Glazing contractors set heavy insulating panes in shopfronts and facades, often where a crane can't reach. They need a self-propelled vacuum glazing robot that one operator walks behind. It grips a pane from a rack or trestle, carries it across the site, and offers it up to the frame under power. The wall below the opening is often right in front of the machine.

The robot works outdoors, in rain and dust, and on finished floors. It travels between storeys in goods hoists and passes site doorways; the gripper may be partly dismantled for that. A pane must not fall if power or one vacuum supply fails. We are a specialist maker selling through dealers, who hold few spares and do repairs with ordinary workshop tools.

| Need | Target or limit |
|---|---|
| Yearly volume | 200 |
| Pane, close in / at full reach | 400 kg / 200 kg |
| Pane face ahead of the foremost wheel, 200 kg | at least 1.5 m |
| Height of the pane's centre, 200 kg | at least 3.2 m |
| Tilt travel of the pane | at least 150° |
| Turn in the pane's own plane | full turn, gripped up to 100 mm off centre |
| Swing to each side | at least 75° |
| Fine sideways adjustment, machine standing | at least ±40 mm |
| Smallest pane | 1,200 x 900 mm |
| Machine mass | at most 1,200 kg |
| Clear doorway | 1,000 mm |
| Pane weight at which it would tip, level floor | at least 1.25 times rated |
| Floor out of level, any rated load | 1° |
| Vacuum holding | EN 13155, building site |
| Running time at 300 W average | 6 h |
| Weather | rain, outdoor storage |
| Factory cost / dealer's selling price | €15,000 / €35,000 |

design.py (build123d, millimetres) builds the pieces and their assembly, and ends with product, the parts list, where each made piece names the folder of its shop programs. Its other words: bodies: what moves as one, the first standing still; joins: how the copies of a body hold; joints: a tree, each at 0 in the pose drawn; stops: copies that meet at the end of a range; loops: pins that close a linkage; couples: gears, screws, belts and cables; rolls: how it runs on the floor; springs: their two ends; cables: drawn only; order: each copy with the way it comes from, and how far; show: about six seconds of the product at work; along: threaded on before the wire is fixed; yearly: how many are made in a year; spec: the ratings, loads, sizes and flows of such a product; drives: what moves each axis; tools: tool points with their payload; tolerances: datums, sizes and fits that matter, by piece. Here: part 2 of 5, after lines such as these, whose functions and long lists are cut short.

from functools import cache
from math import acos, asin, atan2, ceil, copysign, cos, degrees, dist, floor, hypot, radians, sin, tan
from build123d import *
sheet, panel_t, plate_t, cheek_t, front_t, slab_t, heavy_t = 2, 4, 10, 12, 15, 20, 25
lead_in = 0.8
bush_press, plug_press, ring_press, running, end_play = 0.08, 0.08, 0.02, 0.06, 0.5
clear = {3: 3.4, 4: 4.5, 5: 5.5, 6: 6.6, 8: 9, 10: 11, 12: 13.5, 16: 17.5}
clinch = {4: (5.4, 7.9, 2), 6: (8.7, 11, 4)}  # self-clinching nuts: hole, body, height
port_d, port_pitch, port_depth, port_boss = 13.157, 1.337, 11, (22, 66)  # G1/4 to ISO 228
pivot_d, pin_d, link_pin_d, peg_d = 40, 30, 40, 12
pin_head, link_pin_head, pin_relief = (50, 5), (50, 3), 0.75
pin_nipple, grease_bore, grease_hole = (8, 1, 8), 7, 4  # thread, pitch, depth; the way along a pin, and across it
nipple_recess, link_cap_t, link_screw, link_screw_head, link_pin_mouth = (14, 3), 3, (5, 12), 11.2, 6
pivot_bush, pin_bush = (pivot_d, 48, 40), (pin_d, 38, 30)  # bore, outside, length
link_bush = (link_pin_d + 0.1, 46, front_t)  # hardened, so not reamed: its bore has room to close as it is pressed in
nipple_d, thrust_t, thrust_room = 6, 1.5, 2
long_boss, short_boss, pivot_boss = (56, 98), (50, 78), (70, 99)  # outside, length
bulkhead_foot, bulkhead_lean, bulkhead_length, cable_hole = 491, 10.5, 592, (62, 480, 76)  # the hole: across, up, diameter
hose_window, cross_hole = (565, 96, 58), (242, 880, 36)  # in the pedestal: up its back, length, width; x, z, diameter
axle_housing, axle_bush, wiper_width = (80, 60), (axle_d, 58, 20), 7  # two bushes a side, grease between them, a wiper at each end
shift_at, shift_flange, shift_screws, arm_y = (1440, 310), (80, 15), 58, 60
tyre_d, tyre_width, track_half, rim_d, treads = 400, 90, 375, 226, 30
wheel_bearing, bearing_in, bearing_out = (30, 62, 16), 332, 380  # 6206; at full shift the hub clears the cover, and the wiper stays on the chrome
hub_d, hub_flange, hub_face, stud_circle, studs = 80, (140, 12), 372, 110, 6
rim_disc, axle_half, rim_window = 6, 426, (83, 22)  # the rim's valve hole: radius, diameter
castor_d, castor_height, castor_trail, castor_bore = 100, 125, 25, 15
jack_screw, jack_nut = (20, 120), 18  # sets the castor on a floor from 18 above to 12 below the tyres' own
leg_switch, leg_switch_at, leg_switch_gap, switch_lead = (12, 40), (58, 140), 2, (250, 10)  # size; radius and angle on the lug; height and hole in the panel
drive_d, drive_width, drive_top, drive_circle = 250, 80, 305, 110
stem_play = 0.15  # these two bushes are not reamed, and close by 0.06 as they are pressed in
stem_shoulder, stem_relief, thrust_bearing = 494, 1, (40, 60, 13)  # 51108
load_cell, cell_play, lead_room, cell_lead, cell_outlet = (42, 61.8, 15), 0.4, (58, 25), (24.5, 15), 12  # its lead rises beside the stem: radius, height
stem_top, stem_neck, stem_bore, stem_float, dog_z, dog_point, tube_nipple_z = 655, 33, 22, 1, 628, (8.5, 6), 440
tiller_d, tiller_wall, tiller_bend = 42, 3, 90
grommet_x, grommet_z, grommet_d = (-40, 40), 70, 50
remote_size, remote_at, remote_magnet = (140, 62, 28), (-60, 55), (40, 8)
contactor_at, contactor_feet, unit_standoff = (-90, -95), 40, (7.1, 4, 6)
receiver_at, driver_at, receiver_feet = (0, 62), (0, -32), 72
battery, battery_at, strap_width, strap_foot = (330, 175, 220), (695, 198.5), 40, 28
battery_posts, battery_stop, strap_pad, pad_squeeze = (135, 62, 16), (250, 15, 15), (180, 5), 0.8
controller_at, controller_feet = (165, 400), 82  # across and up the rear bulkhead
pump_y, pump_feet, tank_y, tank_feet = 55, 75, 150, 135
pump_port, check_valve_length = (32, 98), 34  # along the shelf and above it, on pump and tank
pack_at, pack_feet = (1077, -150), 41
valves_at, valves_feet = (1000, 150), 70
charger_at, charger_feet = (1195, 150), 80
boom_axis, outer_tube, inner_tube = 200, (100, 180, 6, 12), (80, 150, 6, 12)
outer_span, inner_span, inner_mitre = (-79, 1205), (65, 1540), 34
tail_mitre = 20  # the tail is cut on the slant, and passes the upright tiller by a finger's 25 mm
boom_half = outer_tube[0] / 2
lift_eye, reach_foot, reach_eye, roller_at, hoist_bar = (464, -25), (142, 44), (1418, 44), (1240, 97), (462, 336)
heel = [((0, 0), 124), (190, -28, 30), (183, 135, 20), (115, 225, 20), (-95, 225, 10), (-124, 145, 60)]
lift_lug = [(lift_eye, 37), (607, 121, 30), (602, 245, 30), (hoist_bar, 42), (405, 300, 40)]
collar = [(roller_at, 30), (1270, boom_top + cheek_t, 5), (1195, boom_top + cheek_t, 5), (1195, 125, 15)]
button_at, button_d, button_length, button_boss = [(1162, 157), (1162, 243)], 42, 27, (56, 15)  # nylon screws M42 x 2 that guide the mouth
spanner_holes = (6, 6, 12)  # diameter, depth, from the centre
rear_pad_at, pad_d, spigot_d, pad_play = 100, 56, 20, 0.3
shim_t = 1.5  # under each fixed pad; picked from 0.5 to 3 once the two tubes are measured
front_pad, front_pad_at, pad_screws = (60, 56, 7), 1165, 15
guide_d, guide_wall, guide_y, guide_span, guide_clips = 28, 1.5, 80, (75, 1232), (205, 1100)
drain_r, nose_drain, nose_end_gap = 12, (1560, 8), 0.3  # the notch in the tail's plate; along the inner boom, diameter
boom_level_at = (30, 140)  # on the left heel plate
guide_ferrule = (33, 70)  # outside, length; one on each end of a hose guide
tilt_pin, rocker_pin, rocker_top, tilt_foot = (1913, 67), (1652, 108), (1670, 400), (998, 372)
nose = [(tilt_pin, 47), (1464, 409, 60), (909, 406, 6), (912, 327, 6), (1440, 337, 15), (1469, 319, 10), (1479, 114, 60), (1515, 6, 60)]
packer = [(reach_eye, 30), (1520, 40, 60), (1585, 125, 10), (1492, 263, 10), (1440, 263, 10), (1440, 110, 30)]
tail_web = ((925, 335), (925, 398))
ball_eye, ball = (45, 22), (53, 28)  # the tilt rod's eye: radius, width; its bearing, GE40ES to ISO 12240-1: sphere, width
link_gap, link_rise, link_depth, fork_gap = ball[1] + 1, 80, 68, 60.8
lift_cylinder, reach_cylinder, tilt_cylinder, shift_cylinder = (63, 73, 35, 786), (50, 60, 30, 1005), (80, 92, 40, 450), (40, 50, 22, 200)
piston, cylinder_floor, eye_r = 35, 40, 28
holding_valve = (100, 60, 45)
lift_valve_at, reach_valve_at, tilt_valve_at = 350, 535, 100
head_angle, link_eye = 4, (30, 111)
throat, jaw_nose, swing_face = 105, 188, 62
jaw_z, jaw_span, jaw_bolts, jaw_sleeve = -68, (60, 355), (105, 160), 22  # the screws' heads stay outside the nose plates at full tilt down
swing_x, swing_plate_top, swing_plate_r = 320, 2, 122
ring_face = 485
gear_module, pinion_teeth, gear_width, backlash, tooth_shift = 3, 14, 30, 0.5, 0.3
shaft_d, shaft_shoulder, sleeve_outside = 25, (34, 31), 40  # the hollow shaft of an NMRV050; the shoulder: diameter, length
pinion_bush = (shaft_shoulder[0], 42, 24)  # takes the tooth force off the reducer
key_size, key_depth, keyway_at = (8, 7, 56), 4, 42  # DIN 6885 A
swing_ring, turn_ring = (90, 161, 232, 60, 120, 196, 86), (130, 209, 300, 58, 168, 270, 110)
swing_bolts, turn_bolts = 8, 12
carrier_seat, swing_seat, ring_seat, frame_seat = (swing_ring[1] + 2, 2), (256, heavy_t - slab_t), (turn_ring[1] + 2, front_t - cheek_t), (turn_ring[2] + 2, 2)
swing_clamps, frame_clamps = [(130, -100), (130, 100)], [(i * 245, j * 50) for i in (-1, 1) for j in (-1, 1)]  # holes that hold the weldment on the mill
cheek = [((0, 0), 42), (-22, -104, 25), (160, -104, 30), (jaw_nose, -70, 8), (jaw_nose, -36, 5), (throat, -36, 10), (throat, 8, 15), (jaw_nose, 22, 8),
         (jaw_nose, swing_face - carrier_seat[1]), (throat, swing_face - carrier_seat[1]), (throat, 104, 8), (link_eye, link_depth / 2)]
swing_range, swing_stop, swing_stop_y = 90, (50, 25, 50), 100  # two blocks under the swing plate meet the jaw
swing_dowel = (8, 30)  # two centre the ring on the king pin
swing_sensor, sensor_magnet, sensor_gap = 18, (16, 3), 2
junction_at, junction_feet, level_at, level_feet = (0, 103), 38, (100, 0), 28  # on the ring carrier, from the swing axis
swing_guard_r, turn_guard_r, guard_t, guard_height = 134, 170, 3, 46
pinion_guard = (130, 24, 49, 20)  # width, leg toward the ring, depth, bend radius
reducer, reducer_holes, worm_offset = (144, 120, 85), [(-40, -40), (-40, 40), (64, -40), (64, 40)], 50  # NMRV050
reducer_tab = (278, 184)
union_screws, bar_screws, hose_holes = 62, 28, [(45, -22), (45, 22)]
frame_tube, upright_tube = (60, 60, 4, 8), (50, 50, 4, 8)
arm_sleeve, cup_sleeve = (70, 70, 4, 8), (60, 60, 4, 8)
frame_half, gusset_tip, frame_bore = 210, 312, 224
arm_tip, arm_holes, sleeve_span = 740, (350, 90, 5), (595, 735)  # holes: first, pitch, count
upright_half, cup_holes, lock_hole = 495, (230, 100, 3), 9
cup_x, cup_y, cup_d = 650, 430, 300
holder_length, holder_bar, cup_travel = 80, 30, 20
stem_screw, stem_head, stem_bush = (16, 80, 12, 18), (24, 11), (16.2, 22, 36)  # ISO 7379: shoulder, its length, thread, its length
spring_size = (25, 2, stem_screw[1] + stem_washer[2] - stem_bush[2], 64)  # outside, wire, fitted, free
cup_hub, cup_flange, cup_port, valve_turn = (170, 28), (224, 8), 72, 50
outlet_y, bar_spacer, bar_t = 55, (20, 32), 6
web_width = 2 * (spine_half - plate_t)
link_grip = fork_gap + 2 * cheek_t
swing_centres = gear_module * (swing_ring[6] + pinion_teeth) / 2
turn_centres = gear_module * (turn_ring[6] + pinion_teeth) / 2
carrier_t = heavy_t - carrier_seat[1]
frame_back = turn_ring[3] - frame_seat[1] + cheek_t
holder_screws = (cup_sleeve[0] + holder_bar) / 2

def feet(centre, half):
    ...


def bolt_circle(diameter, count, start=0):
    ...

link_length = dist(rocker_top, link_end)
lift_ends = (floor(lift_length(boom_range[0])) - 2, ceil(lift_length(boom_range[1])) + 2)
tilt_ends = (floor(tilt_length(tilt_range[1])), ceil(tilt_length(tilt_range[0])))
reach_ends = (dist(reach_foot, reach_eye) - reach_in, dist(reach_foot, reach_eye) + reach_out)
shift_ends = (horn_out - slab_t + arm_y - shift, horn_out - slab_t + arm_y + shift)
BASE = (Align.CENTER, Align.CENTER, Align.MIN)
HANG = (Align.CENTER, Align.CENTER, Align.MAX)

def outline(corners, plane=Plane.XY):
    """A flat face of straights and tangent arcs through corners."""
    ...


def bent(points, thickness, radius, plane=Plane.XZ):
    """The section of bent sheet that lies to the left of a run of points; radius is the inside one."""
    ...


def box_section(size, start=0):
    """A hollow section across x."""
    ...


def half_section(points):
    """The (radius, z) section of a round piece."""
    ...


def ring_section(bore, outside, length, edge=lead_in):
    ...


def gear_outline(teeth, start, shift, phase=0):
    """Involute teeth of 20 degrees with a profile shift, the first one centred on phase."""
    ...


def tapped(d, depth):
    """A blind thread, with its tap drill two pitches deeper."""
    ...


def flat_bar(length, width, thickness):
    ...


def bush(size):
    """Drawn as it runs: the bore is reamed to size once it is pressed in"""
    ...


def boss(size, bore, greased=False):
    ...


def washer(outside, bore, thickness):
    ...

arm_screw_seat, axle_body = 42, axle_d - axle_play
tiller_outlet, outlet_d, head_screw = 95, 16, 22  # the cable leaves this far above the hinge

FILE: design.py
# ---------------------------------------------------------------- Boom
@cache
def make_outer_boom():
    with BuildPart() as tube:
        extrude(box_section(outer_tube, outer_span[0] - outer_tube[1]), outer_span[1] - outer_span[0] + outer_tube[1])
        split(bisect_by=Plane((outer_span[0], 0, 0), z_dir=(cos(radians(tail_mitre)), 0, -sin(radians(tail_mitre)))))
        with Locations(*[Pos(u, 0, w - boom_axis) * Rot(90, 0, 0) for u, w in button_at]):
            Hole((button_d + 1) / 2, outer_tube[0])
        with Locations(*[(front_pad_at, s * pad_screws, outer_tube[1] / 2) for s in (-1, 1)]):
            Hole(clear[6] / 2, 2 * outer_tube[2])
    return tube.part


@cache
def make_boom_end():
    """The notch drains the boom at its lowest corner."""
    length = round((outer_tube[1] - 6) / cos(radians(tail_mitre)))
    with BuildPart() as plate:
        with BuildSketch():
            RectangleRounded(length, outer_tube[0] - 6, outer_tube[3] - 3)
            with Locations((-length / 2, 0)):
                SlotOverall(3 * drain_r, 2 * drain_r, mode=Mode.SUBTRACT)
        extrude(amount=panel_t)
    return plate.part


@cache
def make_heel_plate():
    with BuildPart() as plate:
        extrude(outline(heel), cheek_t)
        Hole(pivot_d / 2)
        with Locations(reach_foot):
            Hole(pin_d / 2)
        with Locations(*[Pos(x, y, 0) * Rot(180, 0, 0) for x, y in feet(boom_level_at, level_feet)]):
            add(tapped(4, 8), mode=Mode.SUBTRACT)
    return plate.part


@cache
def make_lift_lug():
    with BuildPart() as plate:
        extrude(outline(lift_lug), cheek_t)
        with Locations(lift_eye):
            Hole(pin_d / 2)
    return plate.part


@cache
def make_hoist_bar():
    with BuildPart() as bar:
        Cylinder(pin_d / 2, outer_tube[0])
    return bar.part


@cache
def make_collar_plate():
    with BuildPart() as plate:
        extrude(outline(collar), cheek_t)
        with Locations(roller_at):
            Hole(pin_d / 2)
    return plate.part


bridge_span = (1185, 1268)


@cache
def make_collar_bridge():
    return flat_bar(bridge_span[1] - bridge_span[0], outer_tube[0], cheek_t)


roller = (2 * (boom_axis - inner_tube[1] / 2 - roller_at[1]), long_boss[1])


@cache
def make_boom_roller():
    return boss(roller, pin_bush[1])


@cache
def make_hose_guide():
    with BuildPart() as tube:
        with BuildSketch(Plane.YZ.offset(guide_span[0])):
            Circle(guide_d / 2)
            Circle(guide_d / 2 - guide_wall, mode=Mode.SUBTRACT)
        extrude(amount=guide_span[1] - guide_span[0])
    return tube.part


@cache
def make_guide_ferrule():
    return boss(guide_ferrule, guide_d + 0.3)


@cache
def make_guide_clip():
    with BuildPart() as clip:
        extrude(outline([(boom_half - guide_y, -26), ((0, 0), 22), (boom_half - guide_y, 26)]), plate_t)
        Hole((guide_d + 0.3) / 2)
    return clip.part


@cache
def make_inner_boom():
    with BuildPart() as tube:
        extrude(box_section(inner_tube, inner_span[0]), inner_span[1] - inner_span[0] + inner_tube[1])
        split(bisect_by=Plane((inner_span[1], 0, 0), z_dir=(cos(radians(inner_mitre)), 0, sin(radians(inner_mitre)))), keep=Keep.BOTTOM)
        with Locations(Pos(rear_pad_at, 0, 0), Pos(rear_pad_at, 0, 0) * Rot(90, 0, 0)):
            Hole(spigot_d / 2, inner_tube[1])
        with Locations((nose_drain[0], 0, -inner_tube[1] / 2)):
            Hole(nose_drain[1] / 2, 2 * inner_tube[2])
    return tube.part


@cache
def make_nose_end():
    """Welded flush into the inner boom's slanted nose, to keep the rain out. Both booms are waxed inside"""
    width, height, wall, corner = inner_tube
    length = floor((height - 2 * wall) / cos(radians(inner_mitre)) - panel_t * tan(radians(inner_mitre)))
    with BuildPart() as plate:
        with BuildSketch():
            RectangleRounded(length, width - 2 * wall - nose_end_gap, corner - wall + 1)
        extrude(amount=panel_t)
    return plate.part


def pad_section(height):
    r, depth, head = (spigot_d + 0.1) / 2, inner_tube[2] + shim_t, pad_d / 2
    return [(0, -depth), (r - lead_in, -depth), (r, lead_in - depth), (r, 0), (head, 0), (head, height - 1), (head - 1, height), (0, height)]


side_pad_height, rear_pad_height = ((outer_tube[k] - inner_tube[k]) / 2 - outer_tube[2] - shim_t - pad_play for k in (0, 1))


@cache
def make_rear_pad():
    with BuildPart() as pad:
        revolve(half_section(pad_section(rear_pad_height)), Axis.Z)
    return pad.part


@cache
def make_side_pad():
    with BuildPart() as pad:
        revolve(half_section(pad_section(side_pad_height)), Axis.Z)
    return pad.part


@cache
def make_pad_shim():
    return washer(pad_d, spigot_d + 0.5, shim_t)


def button_section():
    r = button_d / 2
    return [(0, 0), (r - 1.5, 0), (r, 1.5), (r, button_length - 1.5), (r - 1.5, button_length), (0, button_length)]


@cache
def make_adjusting_pad():
    """Screwed in from outside with a pin spanner until it meets the inner boom, then backed off 0.3."""
    with BuildPart() as pad:
        revolve(half_section(button_section()), Axis.Z)
        with Locations(*[(0, s * spanner_holes[2], button_length) for s in (-1, 1)]):
            Hole(spanner_holes[0] / 2, spanner_holes[1])
    return pad.part


@cache
def make_pad_boss():
    return boss(button_boss, button_d)


def pad_plate(thickness, hole):
    with BuildPart() as plate:
        Box(*front_pad[:2], thickness, align=HANG)
        with Locations((0, -pad_screws), (0, pad_screws)):
            Hole(hole / 2)
    return plate.part


@cache
def make_front_pad():
    return pad_plate(front_pad[2], 7)


@cache
def make_front_shim():
    return pad_plate(shim_t, clear[6])


@cache
def make_nose_packer():
    with BuildPart() as plate:
        extrude(outline(packer), plate_t)
        with Locations(reach_eye):
            Hole(pin_d / 2)
    return plate.part


@cache
def make_nose_plate():
    with BuildPart() as plate:
        extrude(outline(nose), cheek_t)
        with Locations(tilt_foot, rocker_pin, tilt_pin):
            Hole(pin_d / 2)
    return plate.part


@cache
def make_nose_web():
    return flat_bar(dist(*tail_web), outer_tube[0], cheek_t)


@cache
def make_rocker_plate():
    top = (dist(rocker_pin, rocker_top), 0)
    with BuildPart() as plate:
        extrude(outline([((0, 0), 40), (top, link_depth / 2)]), cheek_t)
        Hole((long_boss[0] + 0.4) / 2)
        with Locations(top):
            Hole(link_pin_d / 2)
    return plate.part


@cache
def make_arched_link():
    """Quenched and tempered plate."""
    with BuildPart() as link:
        with BuildSketch():
            with BuildLine(mode=Mode.PRIVATE):
                arch = SagittaArc((0, 0), (link_length, 0), link_rise)
            SlotArc(arch, link_depth)
        extrude(amount=front_t)
        with Locations((0, 0), (link_length, 0)):
            Hole(link_bush[1] / 2)
    return link.part


link_web = (100, 20)


@cache
def make_link_web():
    with BuildPart() as web:
        Box(*link_web, link_gap)
    return web.part


# ---------------------------------------------------------------- Head
@cache
def make_head_cheek():
    with BuildPart() as plate:
        extrude(outline(cheek), cheek_t)
        Hole((long_boss[0] + 0.4) / 2)
        with Locations(link_eye):
            Hole(link_pin_d / 2)
        with Locations(*[(x, jaw_z) for x in jaw_bolts]):
            Hole(clear[12] / 2)
    return plate.part


@cache
def make_head_jaw():
    """Bolted on after the swing ring has gone up into its guard."""
    with BuildPart() as tube:
        extrude(box_section(frame_tube, jaw_span[0]), jaw_span[1] - jaw_span[0])
        with Locations((swing_x, 0)):
            Hole((short_boss[0] + 0.2) / 2)
        with Locations(*[Pos(x, 0, 0) * Rot(90, 0, 0) for x in jaw_bolts]):
            Hole((jaw_sleeve + 0.2) / 2, frame_tube[0])
    return tube.part


@cache
def make_jaw_sleeve():
    return washer(jaw_sleeve, 12, fork_gap)


# The two ring plates are drawn about their ring's axis, with the ring on z = 0 and the pinion toward +x.
swing_inner_bolts = bolt_circle(swing_ring[4], swing_bolts, 180 / swing_bolts)
swing_outer_bolts = bolt_circle(swing_ring[5], swing_bolts)
swing_dowels = bolt_circle(swing_ring[5], 2, 180 / swing_bolts)
sensor_screws = [*feet(junction_at, junction_feet), *[(level_at[0], level_at[1] + s * level_feet) for s in (-1, 1)]]
turn_inner_holes = bolt_circle(turn_ring[4], turn_bolts)
turn_inner_bolts = [p for p in turn_inner_holes if abs(p[0]) > 1]  # the swing plate covers two
turn_outer_bolts = bolt_circle(turn_ring[5], turn_bolts, 45)
union_bolts = bolt_circle(union_screws, 2)


@cache
def make_ring_carrier():
    back, half, slot = swing_x - 75, 74, link_grip / 2 + 0.2
    with BuildPart() as plate:
        extrude(outline([((0, 0), swing_guard_r + 6), (swing_x - throat, -half, 20), (back, -half + 12, 8), (back, -slot), (swing_x - throat, -slot), (swing_x - throat, slot), (back, slot),
                         (back, half - 12, 8), (swing_x - throat, half, 20)], Plane.XY.offset(-carrier_t)), heavy_t, dir=(0, 0, 1))
        Cylinder(carrier_seat[0] / 2, carrier_seat[1], align=BASE, mode=Mode.SUBTRACT)
        with Locations(*swing_inner_bolts):
            Hole(clear[10] / 2)
        with Locations((swing_centres, 0)):
            Hole(pinion_bush[1] / 2)
        with Locations(*[(swing_centres - x, y) for x, y in reducer_holes]):
            Hole(8 / 2)
        Hole(swing_sensor / 2)
        with Locations(*[Pos(-x, y, -carrier_t) * Rot(180, 0, 0) for x, y in sensor_screws]):
            add(tapped(4, 8), mode=Mode.SUBTRACT)
    return plate.part


@cache
def make_swing_plate():
    front = ring_face - cheek_t - swing_x
    with BuildPart() as plate:
        extrude(outline([((0, 0), swing_plate_r), (front, -swing_plate_r), (front, swing_plate_r)], Plane.XY.offset(-slab_t)), heavy_t, dir=(0, 0, 1))
        Cylinder(swing_seat[0] / 2, swing_seat[1], align=BASE, mode=Mode.SUBTRACT)
        Hole(pin_d / 2)
        with Locations(*swing_outer_bolts):
            Hole(clear[10] / 2)
        with Locations(*swing_dowels):
            Hole((swing_dowel[0] - ring_press) / 2)
        with Locations(*swing_clamps):
            Hole(clear[8] / 2)
    return plate.part


@cache
def make_swing_stop():
    return flat_bar(*swing_stop)


@cache
def make_ring_plate():
    with BuildPart() as plate:
        with BuildSketch(Plane.XY.offset(-cheek_t)):
            Circle(turn_guard_r + 6)
            RectangleRounded(*reducer_tab, 12, align=(Align.MIN, Align.CENTER))
        extrude(amount=front_t)
        Cylinder(ring_seat[0] / 2, ring_seat[1], align=BASE, mode=Mode.SUBTRACT)
        with Locations(*turn_inner_bolts):
            Hole(clear[10] / 2)
        with Locations((turn_centres, 0)):
            Hole(pinion_bush[1] / 2)
        with Locations(*[(turn_centres + x, y) for x, y in reducer_holes]):
            Hole(8 / 2)
        with Locations(*union_bolts):
            Hole(6 / 2)
        with Locations(*hose_holes):
            Hole(16 / 2)
    return plate.part


# Half the angle that each guard leaves open: to the head's cheeks, and to the rotation pinion's guard
swing_opening = degrees(asin((link_grip + 1) / 2 / swing_guard_r))
turn_opening = degrees(asin((pinion_guard[0] / 2 - guard_t) / turn_guard_r))


def ring_guard(radius, opening):
    with BuildPart() as guard:
        with BuildSketch(Plane.XZ.rotated((0, 0, opening))):
            with Locations((radius, 0)):
                Rectangle(guard_t, guard_height, align=Align.MIN)
        revolve(axis=Axis.Z, revolution_arc=360 - 2 * opening)
    return guard.part


@cache
def make_swing_guard():
    return ring_guard(swing_guard_r, swing_opening)


@cache
def make_rotation_guard():
    return ring_guard(turn_guard_r, turn_opening)


@cache
def make_pinion_guard():
    width, leg, depth, radius = pinion_guard
    with BuildPart() as guard:
        extrude(bent([(-leg, -width / 2), (depth, -width / 2), (depth, width / 2), (-leg, width / 2)], guard_t, radius, Plane.XY), guard_height, dir=(0, 0, 1))
    return guard.part


pinion_shank = (shaft_d - 0.02, reducer[2] - end_play)


def pinion_section():
    """The shoulder and the shank, from the teeth on."""
    shoulder_d, length, r, top = shaft_shoulder[0] - running, shaft_shoulder[1], pinion_shank[0] / 2, pinion_shank[1]
    return [(0, -length), (shoulder_d / 2, -length), (shoulder_d / 2, -1), (shoulder_d / 2 - 1, 0), (r, 0), (r, top - 1.5), (r - 1, top), (0, top)]


@cache
def make_pinion_bush():
    return bush(pinion_bush)


def key_outline(width, plane):
    with BuildSketch(plane) as face:
        with Locations((0, keyway_at)):
            SlotOverall(key_size[2] - key_size[0] + width, width, rotation=90)
    return face.sketch


key_floor = Plane.YZ.offset(shaft_d / 2 - key_depth)


@cache
def make_pinion():
    with BuildPart() as gear:
        revolve(half_section(pinion_section()), Axis.Z)
        extrude(gear_outline(pinion_teeth, -shaft_shoulder[1], tooth_shift), gear_width, dir=(0, 0, -1))
        with Locations((0, 0, pin_relief)):
            Torus(pinion_shank[0] / 2, pin_relief, mode=Mode.SUBTRACT)
        extrude(key_outline(key_size[0], key_floor), key_size[1], mode=Mode.SUBTRACT)
        with Locations((0, 0, pinion_shank[1])):
            add(tapped(6, 12), mode=Mode.SUBTRACT)
    return gear.part


# ---------------------------------------------------------------- Cup frame
@cache
def make_frame_plate():
    side, tip = frame_half - 15, frame_tube[0] / 2 + 4
    half = [(frame_half - 5, -side, 8), (frame_half - 5, -155), (gusset_tip, -tip, 5), (gusset_tip, tip, 5), (frame_half - 5, 155), (frame_half - 5, side, 8)]
    with BuildPart() as plate:
        extrude(outline(half + [(-c[0], -c[1], *c[2:]) for c in half]), cheek_t)
        Cylinder(frame_seat[0] / 2, frame_seat[1], align=BASE, mode=Mode.SUBTRACT)
        Hole(frame_bore / 2)
        with Locations(*turn_outer_bolts):
            Hole(clear[12] / 2)
        with Locations(*frame_clamps):
            Hole(clear[8] / 2)
    return plate.part


@cache
def make_frame_side():
    with BuildPart() as tube:
        extrude(box_section(frame_tube, -frame_half), 2 * frame_half)
    return tube.part


@cache
def make_frame_post():
    half = frame_half - frame_tube[0]
    with BuildPart() as tube:
        extrude(box_section(frame_tube, -half), 2 * half)
        with Locations(*[Pos(s * outlet_y, 0, 0) * Rot(90, 0, 0) for s in (-1, 1)]):
            Hole((port_boss[0] + 0.2) / 2, frame_tube[0])
    return tube.part


port_core = round(port_d - port_pitch, 1)


@cache
def make_port_boss():
    """Leads one cup's vacuum through the frame in one solid piece, so that no weld has to seal."""
    with BuildPart() as piece:
        Cylinder(port_boss[0] / 2, port_boss[1])
        Hole(port_core / 2)
        with Locations(*[Rot(a, 0, 0) * Pos(0, 0, port_boss[1] / 2) for a in (0, 180)]):
            Hole(port_d / 2, port_depth)
    return piece.part


arm_hole_x = [arm_holes[0] + k * arm_holes[1] for k in range(arm_holes[2])]
cup_hole_y = [s * (cup_holes[0] + k * cup_holes[1]) for s in (-1, 1) for k in range(cup_holes[2])]


@cache
def make_cross_arm():
    with BuildPart() as tube:
        extrude(box_section(frame_tube, frame_half), arm_tip - frame_half)
        with Locations(*[Pos(x, 0, 0) * Rot(90, 0, 0) for x in arm_hole_x]):
            Hole(lock_hole / 2, frame_tube[0])
    return tube.part


@cache
def make_arm_sleeve():
    with BuildPart() as tube:
        extrude(box_section(arm_sleeve, sleeve_span[0]), sleeve_span[1] - sleeve_span[0])
        with Locations(*[Pos(x, -arm_sleeve[0] / 2, 0) * Rot(90, 0, 0) for x in arm_hole_x[-2:]]):
            Hole(clear[12] / 2, 2 * arm_sleeve[2])
    return tube.part


@cache
def make_upright():
    with BuildPart() as tube:
        extrude(box_section(upright_tube, -upright_half), 2 * upright_half)
        with Locations(*[(y, 0, -upright_tube[1] / 2) for y in cup_hole_y]):
            Hole(lock_hole / 2, 2 * upright_tube[2])
    return tube.part


@cache
def make_cup_sleeve():
    with BuildPart() as tube:
        extrude(box_section(cup_sleeve, -holder_length / 2), holder_length)
        with Locations((0, 0, -cup_sleeve[1] / 2)):
            Hole(clear[12] / 2, 2 * cup_sleeve[2])
    return tube.part


@cache
def make_cup_holder():
    """One on each side of a sleeve guides a stem of the cup."""
    with BuildPart() as block:
        Box(holder_bar, holder_bar, stem_bush[2], align=BASE)
        Hole(stem_bush[1] / 2)
    return block.part


@cache
def make_stem_bush():
    return bush(stem_bush)


@cache
def make_cup_spring():
    return washer(spring_size[0], spring_size[0] - 2 * spring_size[1], spring_size[2])


stem_tap = (stem_screw[2], stem_screw[3] + 0.5)


def cup_plate_section():
    hub, flange, front = cup_hub[0] / 2, cup_flange[0] / 2, cup_hub[1]
    return [(0, 0), (hub - 1, 0), (hub, 1), (hub, front - cup_flange[1]), (flange, front - cup_flange[1]), (flange, front), (0, front)]


@cache
def make_cup_plate():
    with BuildPart() as plate:
        revolve(half_section(cup_plate_section()), Axis.Z)
        with Locations(*[Pos(x, y, 0) * Rot(180, 0, 0) for x, y in feet((0, 0), holder_screws)]):
            add(tapped(*stem_tap), mode=Mode.SUBTRACT)
        with Locations((-cup_port, 0)):
            Hole(port_d / 2)
    return plate.part


cup_face, cup_lip, cup_groove, cup_rings, cup_rays = cup_hub[1] + 5, cup_hub[1] + 25, 1.5, (25, 52, 80, 116), 16


def cup_pad_section():
    flange, front, back, r = cup_flange[0] / 2, cup_hub[1], cup_hub[1] - cup_flange[1], cup_d / 2
    return [(0, front), (flange, front), (flange, back), (flange - 18, back), (flange - 18, back - 4), (flange + 8, back - 4, 20), (r - 6, cup_lip - 14, 30), (r, cup_lip - 1), (r, cup_lip),
            (r - 4, cup_lip), (r - 26, cup_face, 8), (0, cup_face)]


@cache
def make_cup_pad():
    with BuildPart() as pad:
        revolve(half_section(cup_pad_section()), Axis.Z)
        with BuildSketch(Plane.XY.offset(cup_face - cup_groove)):
            for r in cup_rings[::-1]:
                Circle(r + cup_groove)
                Circle(r - cup_groove, mode=Mode.SUBTRACT)
            with PolarLocations(0, 2, angular_range=180):
                Rectangle(2 * cup_rings[-1], 2 * cup_groove)
            with PolarLocations(cup_rings[1], cup_rays):
                Rectangle(cup_rings[-1] - cup_rings[1], 2 * cup_groove, align=(Align.MIN, Align.CENTER))
        extrude(amount=cup_groove, mode=Mode.SUBTRACT)
        with Locations((-cup_port, 0, cup_face)):
            Hole(22 / 2, cup_face)
    return pad.part


@cache
def make_union_bar():
    ends = feet((0, 0), turn_ring[5] / 2)
    with BuildPart() as bar:
        with BuildSketch():
            SlotCenterToCenter(turn_ring[5], 34)
            Circle(30)
        extrude(amount=bar_t)
        with Locations(*ends):
            Hole(clear[12] / 2)
        with PolarLocations(bar_screws / 2, 4, 45):
            Hole(clear[4] / 2)
    return bar.part


@cache
def make_bar_spacer():
    return boss(bar_spacer, 13)


# ---------------------------------------------------------------- Bought parts
cap_heads = {4: 7, 6: 10, 8: 13, 10: 16, 12: 18, 16: 24}
hex_heads = {8: (13, 5.3), 10: (16, 6.4), 12: (18, 7.5), 16: (24, 10), 20: (30, 12.5)}
button_heads = {3: (5.7, 1.65), 4: (7.6, 2.2), 6: (10.5, 3.3), 8: (14, 4.4), 10: (17.5, 5.5), 12: (21, 6.6)}


@cache
def cap_screw(d, length):
    with BuildPart() as screw:
        Cylinder(cap_heads[d] / 2, d, align=BASE)
        chamfer(screw.edges().sort_by(Axis.Z)[-1], d / 10)
        Cylinder(d / 2, length, align=HANG)
        with BuildSketch(Plane.XY.offset(d)):
            RegularPolygon(0.4 * d, 6, major_radius=False)
        extrude(amount=-0.55 * d, mode=Mode.SUBTRACT)
    return screw.part


@cache
def hex_bolt(d, length):
    with BuildPart() as screw:
        with BuildSketch():
            RegularPolygon(hex_heads[d][0] / 2, 6, major_radius=False)
        extrude(amount=hex_heads[d][1])
        Cylinder(d / 2, length, align=HANG)
    return screw.part


@cache
def button_screw(d, length):
    r, height = button_heads[d][0] / 2, button_heads[d][1]
    with BuildPart() as screw:
        revolve(half_section([(0, -length), (d / 2, -length), (d / 2, 0), (r, 0), (r, 0.2 * height), (0.75 * r, 0.7 * height), (0.4 * r, height), (0, height)]), Axis.Z)
        with BuildSketch(Plane.XY.offset(height)):
            RegularPolygon(0.3 * d, 6, major_radius=False)
        extrude(amount=-0.6 * height, mode=Mode.SUBTRACT)
    return screw.part


@cache
def countersunk_screw(d, length):
    with BuildPart() as screw:
        revolve(half_section([(0, -length), (d / 2, -length), (d / 2, (d - link_screw_head) / 2), (link_screw_head / 2, 0), (0, 0)]), Axis.Z)
        with BuildSketch():
            RegularPolygon(0.3 * d, 6, major_radius=False)
        extrude(amount=-0.4 * d, mode=Mode.SUBTRACT)
    return screw.part


@cache
def set_screw(d, length):
    with BuildPart() as screw:
        Cylinder(d / 2, length, align=HANG)
        with BuildSketch():
            RegularPolygon(d / 4, 6, major_radius=False)
        extrude(amount=-0.6 * d, mode=Mode.SUBTRACT)
    return screw.part


@cache
def thin_nut(d, flats, height):
    with BuildPart() as piece:
        with BuildSketch():
            RegularPolygon(flats / 2, 6, major_radius=False)
        extrude(amount=height)
        Hole(d / 2)
    return piece.part


@cache
def nut(d, height, collar_height=0):
    with BuildPart() as piece:
        with BuildSketch():
            RegularPolygon(hex_heads[d][0] / 2, 6, major_radius=False)
        extrude(amount=height)
        Cylinder(0.45 * hex_heads[d][0], height + collar_height, align=BASE)
        Hole(d / 2)
    return piece.part


def barrel(size, ends, eye_width, valve_at, eye_turn=90):
    """A cylinder's barrel along x from its pin, with the pad and pipe of its holding valve on +z."""
    bore, outside, rod, length = size
    pad, pipe = outside / 2 + 2, outside / 2 + 30
    with BuildPart() as piece:
        revolve(outline([(eye_r - 8, 0), (eye_r - 8, outside / 2 - 6), (eye_r - 2, outside / 2), (length - 2, outside / 2), (length, outside / 2 - 2), (length, 0)]), Axis.X)
        Cylinder(eye_r, eye_width, rotation=(eye_turn, 0, 0))
        with Locations((valve_at, 0, 0)):
            Box(holding_valve[0], 36, pad, align=BASE)
        with BuildLine(Plane.XZ) as path:
            FilletPolyline((valve_at + holding_valve[0] / 2, pipe), (length - 45, pipe), (length - 45, outside / 2 - 3), radius=22)
        with BuildSketch(Plane.YZ.offset(valve_at + holding_valve[0] / 2)):
            with Locations((0, pipe)):
                Circle(6)
        sweep(path=path.line)
        revolve(bore_section(size, ends), Axis.X, mode=Mode.SUBTRACT)
        Cylinder(pin_d / 2, 2 * eye_width, rotation=(eye_turn, 0, 0), mode=Mode.SUBTRACT)
    return piece.part


def bore_section(size, ends):
    bore, _, rod, length = size
    gland = cylinder_floor + ends[1] - ends[0] + piston
    return outline([(cylinder_floor, 0), (cylinder_floor, bore / 2), (gland, bore / 2), (gland, rod / 2), (length, rod / 2), (length, 0)])


def rod_section(size, ends, neck):
    bore, rod, foot = (size[0] - 0.1) / 2, (size[2] - 0.1) / 2, cylinder_floor - ends[0]
    return outline([(foot, 0), (foot, bore), (foot + piston, bore), (foot + piston, rod), (-neck, rod), (-neck, 0)])


def piston_rod(size, ends, eye_width, hole):
    """A cylinder's rod, back along -x from its pin."""
    with BuildPart() as piece:
        revolve(rod_section(size, ends, 45), Axis.X)
        Cylinder(eye_r - 2, eye_width, rotation=(90, 0, 0))
        Box(46, min(eye_width, size[2]), size[2], align=(Align.MAX, Align.CENTER, Align.CENTER))
        Cylinder(hole / 2, 2 * eye_width, rotation=(90, 0, 0), mode=Mode.SUBTRACT)
    return piece.part


@cache
def make_lift_barrel():
    return barrel(lift_cylinder, lift_ends, web_width - 1, lift_valve_at)


@cache
def make_lift_rod():
    return piston_rod(lift_cylinder, lift_ends, outer_tube[0] - 1, pin_d)


@cache
def make_telescope_barrel():
    return barrel(reach_cylinder, reach_ends, outer_tube[0] - 1, reach_valve_at, 0)


@cache
def make_telescope_rod():
    return piston_rod(reach_cylinder, reach_ends, inner_tube[0] - 1, pin_d)


@cache
def make_tilt_barrel():
    return barrel(tilt_cylinder, tilt_ends, outer_tube[0] - 1, tilt_valve_at)


@cache
def make_tilt_rod():
    """Its eye holds a spherical plain bearing, which is drawn in one with it"""
    radius, width = ball_eye
    with BuildPart() as piece:
        Sphere(ball[0] / 2, rotation=(90, 0, 0))
        Box(ball[0] + 1, ball[1], ball[0] + 1, mode=Mode.INTERSECT)
        Cylinder(radius, width, rotation=(90, 0, 0))
        Box(radius + 2, width, tilt_cylinder[2], align=(Align.MAX, Align.CENTER, Align.CENTER))
        revolve(rod_section(tilt_cylinder, tilt_ends, radius + 1), Axis.X)
        with Locations(Rot(0, 60, 0) * Pos(0, 0, radius - 1)):  # between the link's plates
            add(make_grease_nipple())
        Cylinder(link_pin_d / 2, 2 * ball[1], rotation=(90, 0, 0), mode=Mode.SUBTRACT)
    return piece.part


@cache
def make_holding_valve():
    with BuildPart() as block:
        Box(*holding_valve, align=BASE)
        chamfer(block.edges().filter_by(Axis.X).group_by(Axis.Z)[-1], 4)
        with BuildSketch(Plane.XY.offset(holding_valve[2])):
            with GridLocations(45, 0, 2, 1):
                RegularPolygon(13, 6)
        extrude(amount=10)
    return block.part

@cache
def make_shift_barrel():
    with BuildPart() as piece:
        Box(shift_flange[1], shift_flange[0], shift_flange[0], align=(Align.MIN, Align.CENTER, Align.CENTER))
        Cylinder(shift_cylinder[1] / 2, shift_cylinder[3], rotation=(0, 90, 0), align=BASE)
        with Locations((45, 0, 0), (shift_cylinder[3] - 30, 0, 0)):
            Cylinder(11, 38, align=BASE)
        revolve(bore_section(shift_cylinder, shift_ends), Axis.X, mode=Mode.SUBTRACT)
        with BuildSketch(Plane.YZ):
            with GridLocations(shift_screws, shift_screws, 2, 2):
                Circle(clear[8] / 2)
        extrude(amount=shift_flange[1], mode=Mode.SUBTRACT)
    return piece.part


@cache
def make_shift_rod():
    with BuildPart() as piece:
        revolve(rod_section(shift_cylinder, shift_ends, 0), Axis.X)
        Cylinder(16 / 2, heavy_t + 22, rotation=(0, 90, 0), align=BASE)
    return piece.part


@cache
def clinch_nut(d):
    shank, body, height = clinch[d]
    with BuildPart() as piece:
        Cylinder(body / 2, height, align=BASE)
        Cylinder(shank / 2, 0.9, align=HANG)
        Hole(d / 2)
    return piece.part


@cache
def dowel(d, length):
    with BuildPart() as piece:
        Cylinder(d / 2, length, align=BASE)
    return piece.part


@cache
def make_pad_insert():
    with BuildPart() as piece:
        Cylinder(7 / 2, 6, align=HANG)
        Hole(6 / 2)
    return piece.part


@cache
def make_weld_nut():
    with BuildPart() as piece:
        with BuildSketch():
            RegularPolygon(19 / 2, 6, major_radius=False)
        extrude(amount=10)
        Hole(12 / 2)
    return piece.part


@cache
def make_earth_nut():
    with BuildPart() as piece:
        with BuildSketch():
            RegularPolygon(8 / 2, 6, major_radius=False)
        extrude(amount=4.7)
        Cylinder(3.6, 6.2, align=BASE)
        Hole(5 / 2)
    return piece.part


@cache
def make_cable_sleeve():
    """Drawn as it sits, with its groove following the tiller's wall."""
    with BuildPart() as sleeve:
        revolve(half_section([(0, -8), (9, -8), (9, -3), (11, -2), (11, 3), (8, 5), (6, 25), (0, 25)]), Axis.Z)
        with BuildSketch(Plane.YZ):
            with Locations((0, -tiller_d / 2)):
                Circle(tiller_d / 2)
                Circle(tiller_d / 2 - tiller_wall, mode=Mode.SUBTRACT)
        extrude(amount=outlet_d, both=True, mode=Mode.SUBTRACT)
        Cylinder(outlet_d / 2, 8, align=HANG)
        Hole(9 / 2)
    return sleeve.part


@cache
def make_tyre():
    r, half, seat = tyre_d / 2, tyre_width / 2, rim_d / 2
    with BuildPart() as tyre:
        revolve(half_section([(seat, 9 - half), (seat + 12, 9 - half), (seat + 35, -half, 30), (r, -half, 22), (r, half, 22), (seat + 35, half, 30), (seat + 12, half - 9), (seat, half - 9)]), Axis.Z)
        for hand in (-1, 1):
            with BuildSketch(Plane.XY.offset(8 * hand)):
                with PolarLocations(r, treads, 90 / treads * (2 + hand)):
                    Rectangle(26, 11)
            extrude(amount=hand * half, mode=Mode.SUBTRACT)
    return tyre.part


@cache
def make_rim():
    seat, half, disc = rim_d / 2, tyre_width / 2 - 9, hub_face - track_half
    with BuildPart() as rim:
        revolve(half_section([(hub_d / 2 + 0.1, disc), (seat - 4, disc, 14), (seat - 4, -half - 4, 6), (seat + 12, -half - 4), (seat + 12, -half), (seat, -half), (seat, half), (seat + 12, half),
                              (seat + 12, half + 4), (seat - 4, half + 4, 6), (seat - 4, disc + rim_disc, 14), (hub_d / 2 + 0.1, disc + rim_disc)]), Axis.Z)
        with BuildSketch(Plane.XY.offset(disc + rim_disc)):  # the bolts of the split rim
            with PolarLocations(82, studs, 180 / studs):
                RegularPolygon(8, 6)
        extrude(amount=8)
        with PolarLocations(stud_circle / 2, studs):
            Hole(clear[10] / 2)
        with Locations((-rim_window[0], 0)):
            Hole(rim_window[1] / 2)
    return rim.part


def bearing_ring(seat, play):
    """One ring of a ball bearing; the balls are drawn as a band on the inner one."""
    width = wheel_bearing[2]
    with BuildPart() as ring:
        revolve(half_section([(seat, 0), (21 + play, 0), (21 + play, 4 - play), (27 + play, 4 - play), (27 + play, width - 4 + play), (21 + play, width - 4 + play), (21 + play, width), (seat, width)]), Axis.Z)
    return ring.part


@cache
def make_wheel_bearing_inner():
    return bearing_ring(wheel_bearing[0] / 2, 0)


@cache
def make_wheel_bearing_outer():
    return bearing_ring(wheel_bearing[1] / 2, 0.03)


@cache
def make_thrust_race():
    """The shaft washer; the balls are drawn as a band on it."""
    bore, outside, height = thrust_bearing[0] / 2, thrust_bearing[1] / 2, thrust_bearing[2]
    with BuildPart() as race:
        revolve(half_section([(bore, 0), (outside, 0), (outside, 4), (outside - 2, 4), (outside - 2, height - 4), (bore + 2, height - 4), (bore + 2, 4), (bore, 4)]), Axis.Z)
    return race.part


@cache
def make_thrust_seat():
    """The housing washer."""
    with BuildPart() as race:
        with Locations((0, 0, thrust_bearing[2])):
            Cylinder(thrust_bearing[1] / 2, 4, align=HANG)
        Hole(load_cell[0] / 2, 2 * thrust_bearing[2])
    return race.part


@cache
def stem_seal(size, width):
    with BuildPart() as ring:
        revolve(half_section(ring_section(size[0] - stem_play, size[1] + bush_press, width)), Axis.Z)
    return ring.part


@cache
def make_dog_screw():
    with BuildPart() as screw:
        Cylinder(12 / 2, 19, align=BASE)
        Cylinder(dog_point[0] / 2, dog_point[1], align=HANG)
        with BuildSketch(Plane.XY.offset(19)):
            RegularPolygon(3, 6, major_radius=False)
        extrude(amount=-6, mode=Mode.SUBTRACT)
    return screw.part


# The drive unit is drawn about its wheel's centre, with the motor toward +z and y up.
@cache
def make_drive_housing():
    top, gap = drive_top - drive_d / 2, drive_width / 2 + 3
    with BuildPart() as unit:
        revolve(half_section([(0, -95), (70, -95, 10), (85, -gap - 20), (85, -gap), (50, -gap), (50, gap), (98, gap), (98, 112, 8), (62, 112), (62, 140, 6), (0, 140)]), Axis.Z)
        for z in (gap, -gap - 20):
            extrude(outline([(-70, 0), (70, 0), (52, top - 10), (-52, top - 10)], Plane.XY.offset(z)), 20, dir=(0, 0, 1))
        with Locations(Pos(0, top, 0) * Rot(-90, 0, 0)):
            Cylinder(90, 18, align=HANG)
            Hole(60 / 2, 20)
            with PolarLocations(drive_circle / 2, 4, 45):
                Hole(10 / 2, 18)
        with BuildSketch(Plane.XY.offset(gap)):
            with Locations((0, top - 36)):
                SlotOverall(56, 30)
        extrude(amount=20, mode=Mode.SUBTRACT)
        with BuildSketch(Plane.XY.offset(112)):
            with PolarLocations(80, 6, 150, 250):
                Circle(6)
        extrude(amount=6)
        with BuildSketch(Plane.XY.offset(140)):  # the screws of the brake's cover
            with PolarLocations(46, 4, 45):
                Circle(4)
        extrude(amount=3)
    return unit.part


@cache
def make_drive_wheel():
    with BuildPart() as wheel:
        revolve(half_section([(50.1, -drive_width / 2), (drive_d / 2, -drive_width / 2, 10), (drive_d / 2, drive_width / 2, 10), (50.1, drive_width / 2)]), Axis.Z)
    return wheel.part


@cache
def make_motor_terminals():
    with BuildPart() as block:
        with BuildSketch(Plane.XY.offset(112)):
            with Locations((-10, 79)):
                RectangleRounded(56, 26, 8)
        extrude(amount=22)
    return block.part


@cache
def make_castor_fork():
    hub = (-castor_trail, castor_height - castor_d / 2)
    with BuildPart() as fork:
        Cylinder(28, 16, align=BASE)
        extrude(outline([(-24, 14), (28, 14), (hub, 13)], Plane.XZ), 21, both=True)
        with Locations((0, 0, 19)):
            Box(castor_d * 2, 35, castor_d, align=BASE, mode=Mode.SUBTRACT)
        with Locations((hub[0], 0, hub[1])):
            Cylinder(6, 50, rotation=(90, 0, 0))
        Hole(jack_screw[0] / 2, castor_bore)
    return fork.part


@cache
def make_castor_wheel():
    with BuildPart() as wheel:
        revolve(half_section([(6.05, -17), (16, -17), (16, -10), (34, -10), (34, -16), (castor_d / 2, -16, 6), (castor_d / 2, 16, 6), (34, 16), (34, 10), (16, 10), (16, 17), (6.05, 17)]), Axis.Z)
    return wheel.part


@cache
def make_grease_nipple():
    with BuildPart() as nipple:
        revolve(half_section([(0, -5), (nipple_d / 2, -5), (nipple_d / 2, 0), (2.2, 0), (2.2, 6), (3.2, 7.5), (2, 10), (0, 10)]), Axis.Z)
        with BuildSketch():
            RegularPolygon(3.5, 6, major_radius=False)
        extrude(amount=3)
    return nipple.part


@cache
def make_pin_nipple():
    with BuildPart() as nipple:
        with BuildSketch():
            RegularPolygon(4.5, 6, major_radius=False)
        extrude(amount=2.5)
        Cylinder(pin_nipple[0] / 2, 6, align=HANG)
        with Locations((0, 0, 2.5)):
            Cone(1, 3.5, 2, align=HANG, mode=Mode.SUBTRACT)
    return nipple.part


@cache
def make_axle_wiper():
    with BuildPart() as ring:
        revolve(half_section(ring_section(axle_body, axle_bush[1] + bush_press, wiper_width)), Axis.Z)
    return ring.part


@cache
def make_load_cell():
    """Its boss stands on the thrust bearing, and its rim bears the tube."""
    bore, outside, height = load_cell[0] / 2, load_cell[1] / 2, load_cell[2]
    with BuildPart() as ring:
        revolve(half_section([(bore, 0), (28, 0), (28, 1), (outside, 1), (outside, height), (28, height), (28, height - 1), (bore, height - 1)]), Axis.Z)
    return ring.part


@cache
def make_lock_pin():
    with BuildPart() as piece:
        revolve(half_section([(0, -108), (4, -108), (peg_d / 2, -104), (peg_d / 2, 0), (9, 0), (9, 10), (14, 14), (14, 24, 4), (0, 24)]), Axis.Z)
    return piece.part


# The tiller head is drawn from the top of its tube: rows of (x, z, depth, width).
tiller_pod = [(0, 0, 54, 56), (-24, 70, 66, 84), (-56, 160, 88, 116), (-70, 235, 78, 110)]
throttle_at, throttle_gap, throttle_width = (-65, 220), 120, 26


@cache
def make_tiller_head():
    with BuildPart() as head:
        for x, z, depth, width in tiller_pod:
            with BuildSketch(Plane.XY.offset(z)):
                with Locations((x, 0)):
                    RectangleRounded(depth, width, 20)
        loft()
        with BuildSketch():
            RectangleRounded(*tiller_pod[0][2:], 20)
        extrude(amount=-45)
        for s in (-1, 1):
            with BuildLine() as loop:
                FilletPolyline((-14, 15 * s, 40), (-42, 180 * s, 90), (-92, 180 * s, 180), (-78, 35 * s, 190), radius=32)
            with BuildSketch(Plane(loop.line @ 0, z_dir=loop.line % 0)):
                Circle(14)
            sweep(path=loop.line)
        with Locations((throttle_at[0], 0, throttle_at[1])):
            Cylinder(14, throttle_gap, rotation=(90, 0, 0))
        Cylinder((tiller_d + 0.2) / 2, 45, align=HANG, mode=Mode.SUBTRACT)
        with Locations(Pos(0, 0, -head_screw) * Rot(90, 0, 0)):
            Hole(clear[8] / 2, 40)
    return head.part


@cache
def make_belly_button():
    x, z, depth, width = tiller_pod[-1]
    with BuildPart() as button:
        for rise, size in ((0, 1), (28, 0.88), (48, 0.45)):
            with BuildSketch(Plane.XY.offset(z + rise)):
                with Locations((x - rise / 8, 0)):
                    RectangleRounded(depth * size, (width - 16) * size, 28 * size)
        loft()
    return button.part


@cache
def make_throttle():
    with BuildPart() as lever:
        for tip in ((42, -20), (-32, 26)):
            extrude(outline([((0, 0), 16), (tip, 9)]), throttle_width, dir=(0, 0, 1))
    return lever.part


@cache
def make_battery():
    with BuildPart() as case:
        Box(*battery, align=BASE)
        fillet(case.edges().filter_by(Axis.Z), 6)
        with Locations(*[(s * battery_posts[0], -battery_posts[1], battery[2]) for s in (-1, 1)]):
            Cylinder(9, battery_posts[2], align=BASE)
            Cylinder(8 / 2, battery_posts[2], align=BASE, mode=Mode.SUBTRACT)
    return case.part


@cache
def make_fuse_block():
    """Its tab is screwed on a battery post."""
    with BuildPart() as block:
        Box(24, 22, 3, align=BASE)
        with Locations((-12, 0, 0)):
            Box(60, 28, 28, align=(Align.MAX, Align.CENTER, Align.MIN))
        Hole(clear[8] / 2)
    return block.part


@cache
def make_battery_buffer():
    with BuildPart() as buffer:
        Cylinder(25 / 2, 25, align=HANG)
        Hole(6 / 2, 10)
    return buffer.part


@cache
def make_power_pack():
    with BuildPart() as pack:
        Box(56, 120, 160, align=BASE)
        with Locations((-28, 0, 100)):
            Cylinder(57, 150, rotation=(0, -90, 0), align=BASE)
        with BuildSketch(Plane.YZ.offset(28)):
            with Locations((0, 105)):
                RectangleRounded(170, 180, 25)
        extrude(amount=160)
        with Locations((100, 0, 195), (-110, 0, 150)):
            Cylinder(22, 28, align=BASE)
        with Locations((0, -pack_feet), (0, pack_feet)):
            Hole(10 / 2, 20)
    return pack.part


valve_pitch = 48


@cache
def make_valve_block():
    with BuildPart() as block:
        Box(200, 70, 80, align=BASE)
        with Locations((0, 0, 80)):
            with GridLocations(valve_pitch, 0, 4, 1):
                Box(44, 68, 46, align=BASE)
        with Locations((0, 0, 103)):
            with GridLocations(valve_pitch, 0, 4, 1):
                Cylinder(20, 176, rotation=(90, 0, 0))
        with Locations(*feet((0, 0), valves_feet)):
            Hole(10 / 2, 20)
    return block.part


def footed_case(size, half, foot, screw):
    """A case on a flange with two screw holes."""
    with BuildPart() as case:
        Box(*size, align=BASE)
        fillet(case.edges().filter_by(Axis.Z), 5)
        Box(2 * half + 2.5 * screw, min(size[1] - 10, 40), foot, align=BASE)
        with Locations(*feet((0, 0), half)):
            Hole(clear[screw] / 2)
    return case.part


@cache
def make_charger():
    return footed_case((140, 105, 90), charger_feet, 2, 8)


@cache
def make_contactor():
    return footed_case((62, 48, 75), contactor_feet, 6, 4)


@cache
def make_traction_controller():
    return footed_case((146, 95, 55), controller_feet, 4, 4)


@cache
def make_valve_amplifier():
    return footed_case((146, 80, 40), controller_feet, 4, 4)


@cache
def make_radio_receiver():
    return footed_case((126, 80, 50), receiver_feet, 6, 4)


@cache
def make_motor_driver():
    with BuildPart() as case:
        add(footed_case((126, 80, 34), receiver_feet, 6, 4))
        with Locations((0, 0, 34)):
            with GridLocations(12, 0, 9, 1):
                Box(3, 70, 10, align=BASE)
    return case.part


@cache
def make_head_junction():
    return footed_case((60, 40, 32), junction_feet, 4, 4)


@cache
def make_inclinometer():
    return footed_case((40, 36, 20), level_feet, 4, 4)


sensor_reach = swing_face + carrier_t - swing_plate_top - pin_head[1] - sensor_magnet[1] - sensor_gap


@cache
def make_swing_sensor():
    with BuildPart() as sensor:
        Cylinder(swing_sensor / 2, sensor_reach, align=HANG)
        with BuildSketch():
            RegularPolygon(12, 6, major_radius=False)
        extrude(amount=5)
        Cylinder(7.5, 24, align=BASE)
    return sensor.part


@cache
def make_remote_control():
    length, width, height = remote_size
    with BuildPart() as handset:
        with BuildSketch():
            RectangleRounded(width, length, 14)
        extrude(amount=height)
        with Locations((0, -12, height)):
            with GridLocations(18, 17, 3, 6):
                Cylinder(6, 2, align=BASE)
        with Locations((0, length / 2 - 18, height)):
            Cylinder(12, 6, align=BASE)
    return handset.part


@cache
def make_check_valve():
    with BuildPart() as valve:
        with BuildSketch():
            RegularPolygon(8.5, 6, major_radius=False)
        extrude(amount=14)
        Cylinder(7.5, check_valve_length, align=BASE)
        Cylinder(port_d / 2, 8, align=HANG)
        Hole(8.2 / 2)
    return valve.part


@cache
def make_vacuum_pump():
    with BuildPart() as pump:
        add(footed_case((110, 60, 20), pump_feet, 4, 6))
        with Locations((0, 0, 48)):
            Cylinder(31, 116, rotation=(0, 90, 0))
        with Locations((pump_port[0], 0, pump_port[1])):
            Box(54, 70, 78, align=HANG)
    return pump.part


@cache
def make_vacuum_tank():
    with BuildPart() as tank:
        Box(2 * tank_feet + 20, 30, 4, align=BASE)
        with Locations((0, 0, 47)):
            Cylinder(45, 240, rotation=(0, 90, 0))
        with Locations(*feet((0, 0), tank_feet)):
            Hole(clear[6] / 2)
        with Locations((pump_port[0], 0, pump_port[1])):
            Cylinder(11, 12, align=HANG)
            Hole(port_d / 2, port_depth)
    return tank.part


@cache
def make_vacuum_valve():
    with BuildPart() as block:
        Box(64, 56, 32, align=HANG)
        with Locations((0, 28, -16)):
            Cylinder(14, 30, rotation=(-90, 0, 0), align=BASE)
        Hole(6 / 2, 10)
    return block.part


def grommet(hole, wall, lip=2):
    r = hole / 2
    with BuildPart() as ring:
        revolve(half_section([(r - 3, -wall - 2), (r + lip, -wall - 2), (r + lip, -wall), (r, -wall), (r, 0), (r + 3, 0), (r + 3, 3), (r - 3, 3)]), Axis.Z)
    return ring.part


@cache
def make_grommet():
    return grommet(grommet_d, sheet)


@cache
def make_panel_grommet():
    return grommet(switch_lead[1], panel_t, 1)


@cache
def gland(size):
    """Drawn tightened, with its seal closed on the cable."""
    d, flats, cable = size
    with BuildPart() as piece:
        revolve(half_section([(0, -9), (d / 2, -9), (d / 2, 20), (flats / 2, 20), (flats / 2 - 1, 27, 3), (0, 27)]), Axis.Z)
        for start, height in ((0, 5), (9, 11)):
            with BuildSketch(Plane.XY.offset(start)):
                RegularPolygon(flats / 2, 6, major_radius=False)
            extrude(amount=height)
        Hole(cable / 2)
    return piece.part


@cache
def make_bulkhead_grommet():
    return grommet(cable_hole[2], panel_t)


@cache
def make_cross_grommet():
    return grommet(cross_hole[2], sheet + plate_t)


@cache
def make_window_grommet():
    length, width = hose_window[1:]
    with BuildPart() as ring:
        for start, depth, lip in ((-2, 2, 3), (0, plate_t, 0), (plate_t, 2, 2)):
            with BuildSketch(Plane.XY.offset(start)):
                SlotOverall(length + 2 * lip, width + 2 * lip)
                SlotOverall(length - 5, width - 5, mode=Mode.SUBTRACT)
            extrude(amount=depth)
    return ring.part


stop_depth = 42


@cache
def make_stop_button():
    with BuildPart() as button:
        revolve(half_section([(0, -stop_depth), (10, -stop_depth), (10, -14), (11, -14), (11, 0), (15, 0), (15, 12), (10, 14), (10, 34), (26, 44), (26, 56, 8), (0, 58)]), Axis.Z)
    return button.part


@cache
def make_main_switch():
    with BuildPart() as switch:
        Box(40, 40, 48, align=HANG)
        Cylinder(22 / 2, 13, align=BASE)
        Box(18, 8, 30, align=BASE)
    return switch.part


@cache
def make_ring_nut():
    with BuildPart() as ring:
        with BuildSketch():
            RegularPolygon(15, 8, major_radius=False)
        extrude(amount=8)
        Hole(22 / 2)
    return ring.part


def panel_fitting(section):
    with BuildPart() as piece:
        revolve(half_section([(0, -14), (6, -14), (6, 0), *section]), Axis.Z)
    return piece.part


@cache
def make_aerial():
    return panel_fitting([(15, 0), (15, 10), (7, 30), (5, 92, 3), (0, 92)])


@cache
def make_vacuum_gauge():
    return panel_fitting([(30, 0), (30, 24), (32, 24), (32, 30), (27, 30), (27, 28), (0, 28)])


@cache
def make_key_switch():
    return panel_fitting([(12, 0), (12, 8), (4, 8), (4, 18), (11, 20), (11, 30, 3), (0, 30)])


@cache
def make_vacuum_alarm():
    return panel_fitting([(26, 0), (26, 18), (22, 18), (21, 34, 10), (0, 34)])


@cache
def make_charging_inlet():
    return panel_fitting([(11, 0), (11, 5), (9, 5), (9, 20, 2), (0, 20)])


def inner_race(ring, holes):
    with BuildPart() as race:
        Cylinder((ring[1] - 0.2) / 2, 48, align=BASE)
        Hole(ring[0] / 2)
        with Locations(*holes):
            Hole(10 / 2)
    return race.part


def geared_race(ring, under_seat, holes, d):
    teeth_start = shaft_shoulder[1] - under_seat
    with BuildPart() as race:
        extrude(gear_outline(ring[6], teeth_start, -tooth_shift, 180 / ring[6]), gear_width, dir=(0, 0, 1))
        with Locations((0, 0, teeth_start)):
            Cylinder(ring[2] / 2, ring[3] - teeth_start, align=BASE)
        Hole(ring[1] / 2)
        with Locations(*[(x, y, ring[3]) for x, y in holes]):
            Hole(d / 2, 25)
    return race.part


@cache
def make_swing_race():
    return inner_race(swing_ring, swing_inner_bolts)


@cache
def make_swing_gear():
    with BuildPart() as race:
        add(geared_race(swing_ring, carrier_t, swing_outer_bolts, 10))
        with Locations(*[(-x, y, swing_ring[3]) for x, y in swing_dowels]):
            Hole((swing_dowel[0] + 0.04) / 2, 14)
    return race.part


@cache
def make_rotation_race():
    return inner_race(turn_ring, turn_inner_holes)


@cache
def make_rotation_gear():
    return geared_race(turn_ring, cheek_t, turn_outer_bolts, 12)


# The head drives are drawn about their output shaft, with the mounting face on z = 0.
reducer_recess, motor_at = 7, (worm_offset - 38, -98)


@cache
def make_worm_reducer():
    length, width, height = reducer
    with BuildPart() as case:
        extrude(outline([(-60, 0), (length - 60, 0), (length - 60, height, 6), (-60, height, 24)], Plane.XZ), width / 2, both=True)
        with Locations((12, 0, height / 2)):  # the waist between its two flanges
            with GridLocations(0, width, 1, 2):
                Box(length + 2, 14, height - 30, mode=Mode.SUBTRACT)
        with Locations((worm_offset, 0, height / 2)):
            Cylinder(30, width, rotation=(90, 0, 0))
        with Locations((worm_offset, -width / 2, height / 2)):
            Cylinder(42, 66, rotation=(90, 0, 0), align=BASE)
        with Locations((*motor_at, 12)):
            Cylinder(22, height - 4, align=BASE)
        for side in (-1, 1):  # ribs across the waist
            with Locations(*[(x, side * (width / 2 - 4), height / 2) for x in (-52, -14)]):
                Box(6, 8, height - 30)
        for end, cover in ((Pos(worm_offset, width / 2, height / 2) * Rot(-90, 0, 0), 20), (Pos(worm_offset, -width / 2 - 66, height / 2) * Rot(90, 0, 0), 26)):
            with Locations(end):  # the covers of the worm's bearings
                CounterBoreHole(7, cover, 2, 8)
        with Locations(Pos(-33, width / 2, height / 2) * Rot(-90, 0, 0)):  # oil plug
            Cylinder(11, 8, align=HANG)
            Hole(6, 6)
        with BuildSketch(Plane.XZ.offset(width / 2 + 66)):
            with Locations((worm_offset, height / 2)):
                with PolarLocations(34, 4, 45):
                    Circle(4)
        extrude(amount=3)
        Hole((sleeve_outside + 0.1) / 2)
        with Locations(*[(x, y, height) for x, y in reducer_holes]):
            CounterBoreHole(clear[8] / 2, 7, reducer_recess, height)
    return case.part


@cache
def make_head_motor():
    with BuildPart() as motor:
        revolve(half_section([(0, 0), (40, 0), (40, 12), (38, 12), (38, 128, 6), (12, 130), (10, 140), (0, 140)]), Axis.Z)
    return motor.part


@cache
def make_hollow_shaft():
    with BuildPart() as shaft:
        revolve(half_section(ring_section(shaft_d, sleeve_outside, reducer[2])), Axis.Z)
        Box(shaft_d / 2 - key_depth + key_size[1] + 0.3, key_size[0] + 0.02, reducer[2], align=(Align.MIN, Align.CENTER, Align.MIN), mode=Mode.SUBTRACT)
    return shaft.part


@cache
def make_parallel_key():
    with BuildPart() as key:
        extrude(key_outline(key_size[0] - 0.02, key_floor), key_size[1])
    return key.part


union_split, union_top = 62, frame_back + bar_spacer[1]


@cache
def make_union_body():
    with BuildPart() as body:
        revolve(half_section([(0, 0), (38, 0), (38, 4), (18, 4), (18, union_split), (10.05, union_split), (10.05, 20), (0, 20)]), Axis.Z)
        with Locations(*union_bolts):
            Hole(clear[6] / 2)
    return body.part


@cache
def make_union_rotor():
    with BuildPart() as rotor:
        revolve(half_section([(0, 20.1), (10, 20.1), (10, union_split + 1), (24, union_split + 1), (24, union_top), (0, union_top)]), Axis.Z)
        with Locations(*[(x, y, union_top) for x, y in bolt_circle(bar_screws, 4)]):
            Hole(4 / 2, 10)
    return rotor.part


@cache
def make_tube_fitting():
    with BuildPart() as fitting:
        with BuildSketch():
            RegularPolygon(8.5, 6, major_radius=False)
        extrude(amount=8)
        Cylinder(7.5, 20, align=BASE)
        Cylinder(port_d / 2, 8, align=HANG)
        Hole(8.2 / 2)
    return fitting.part
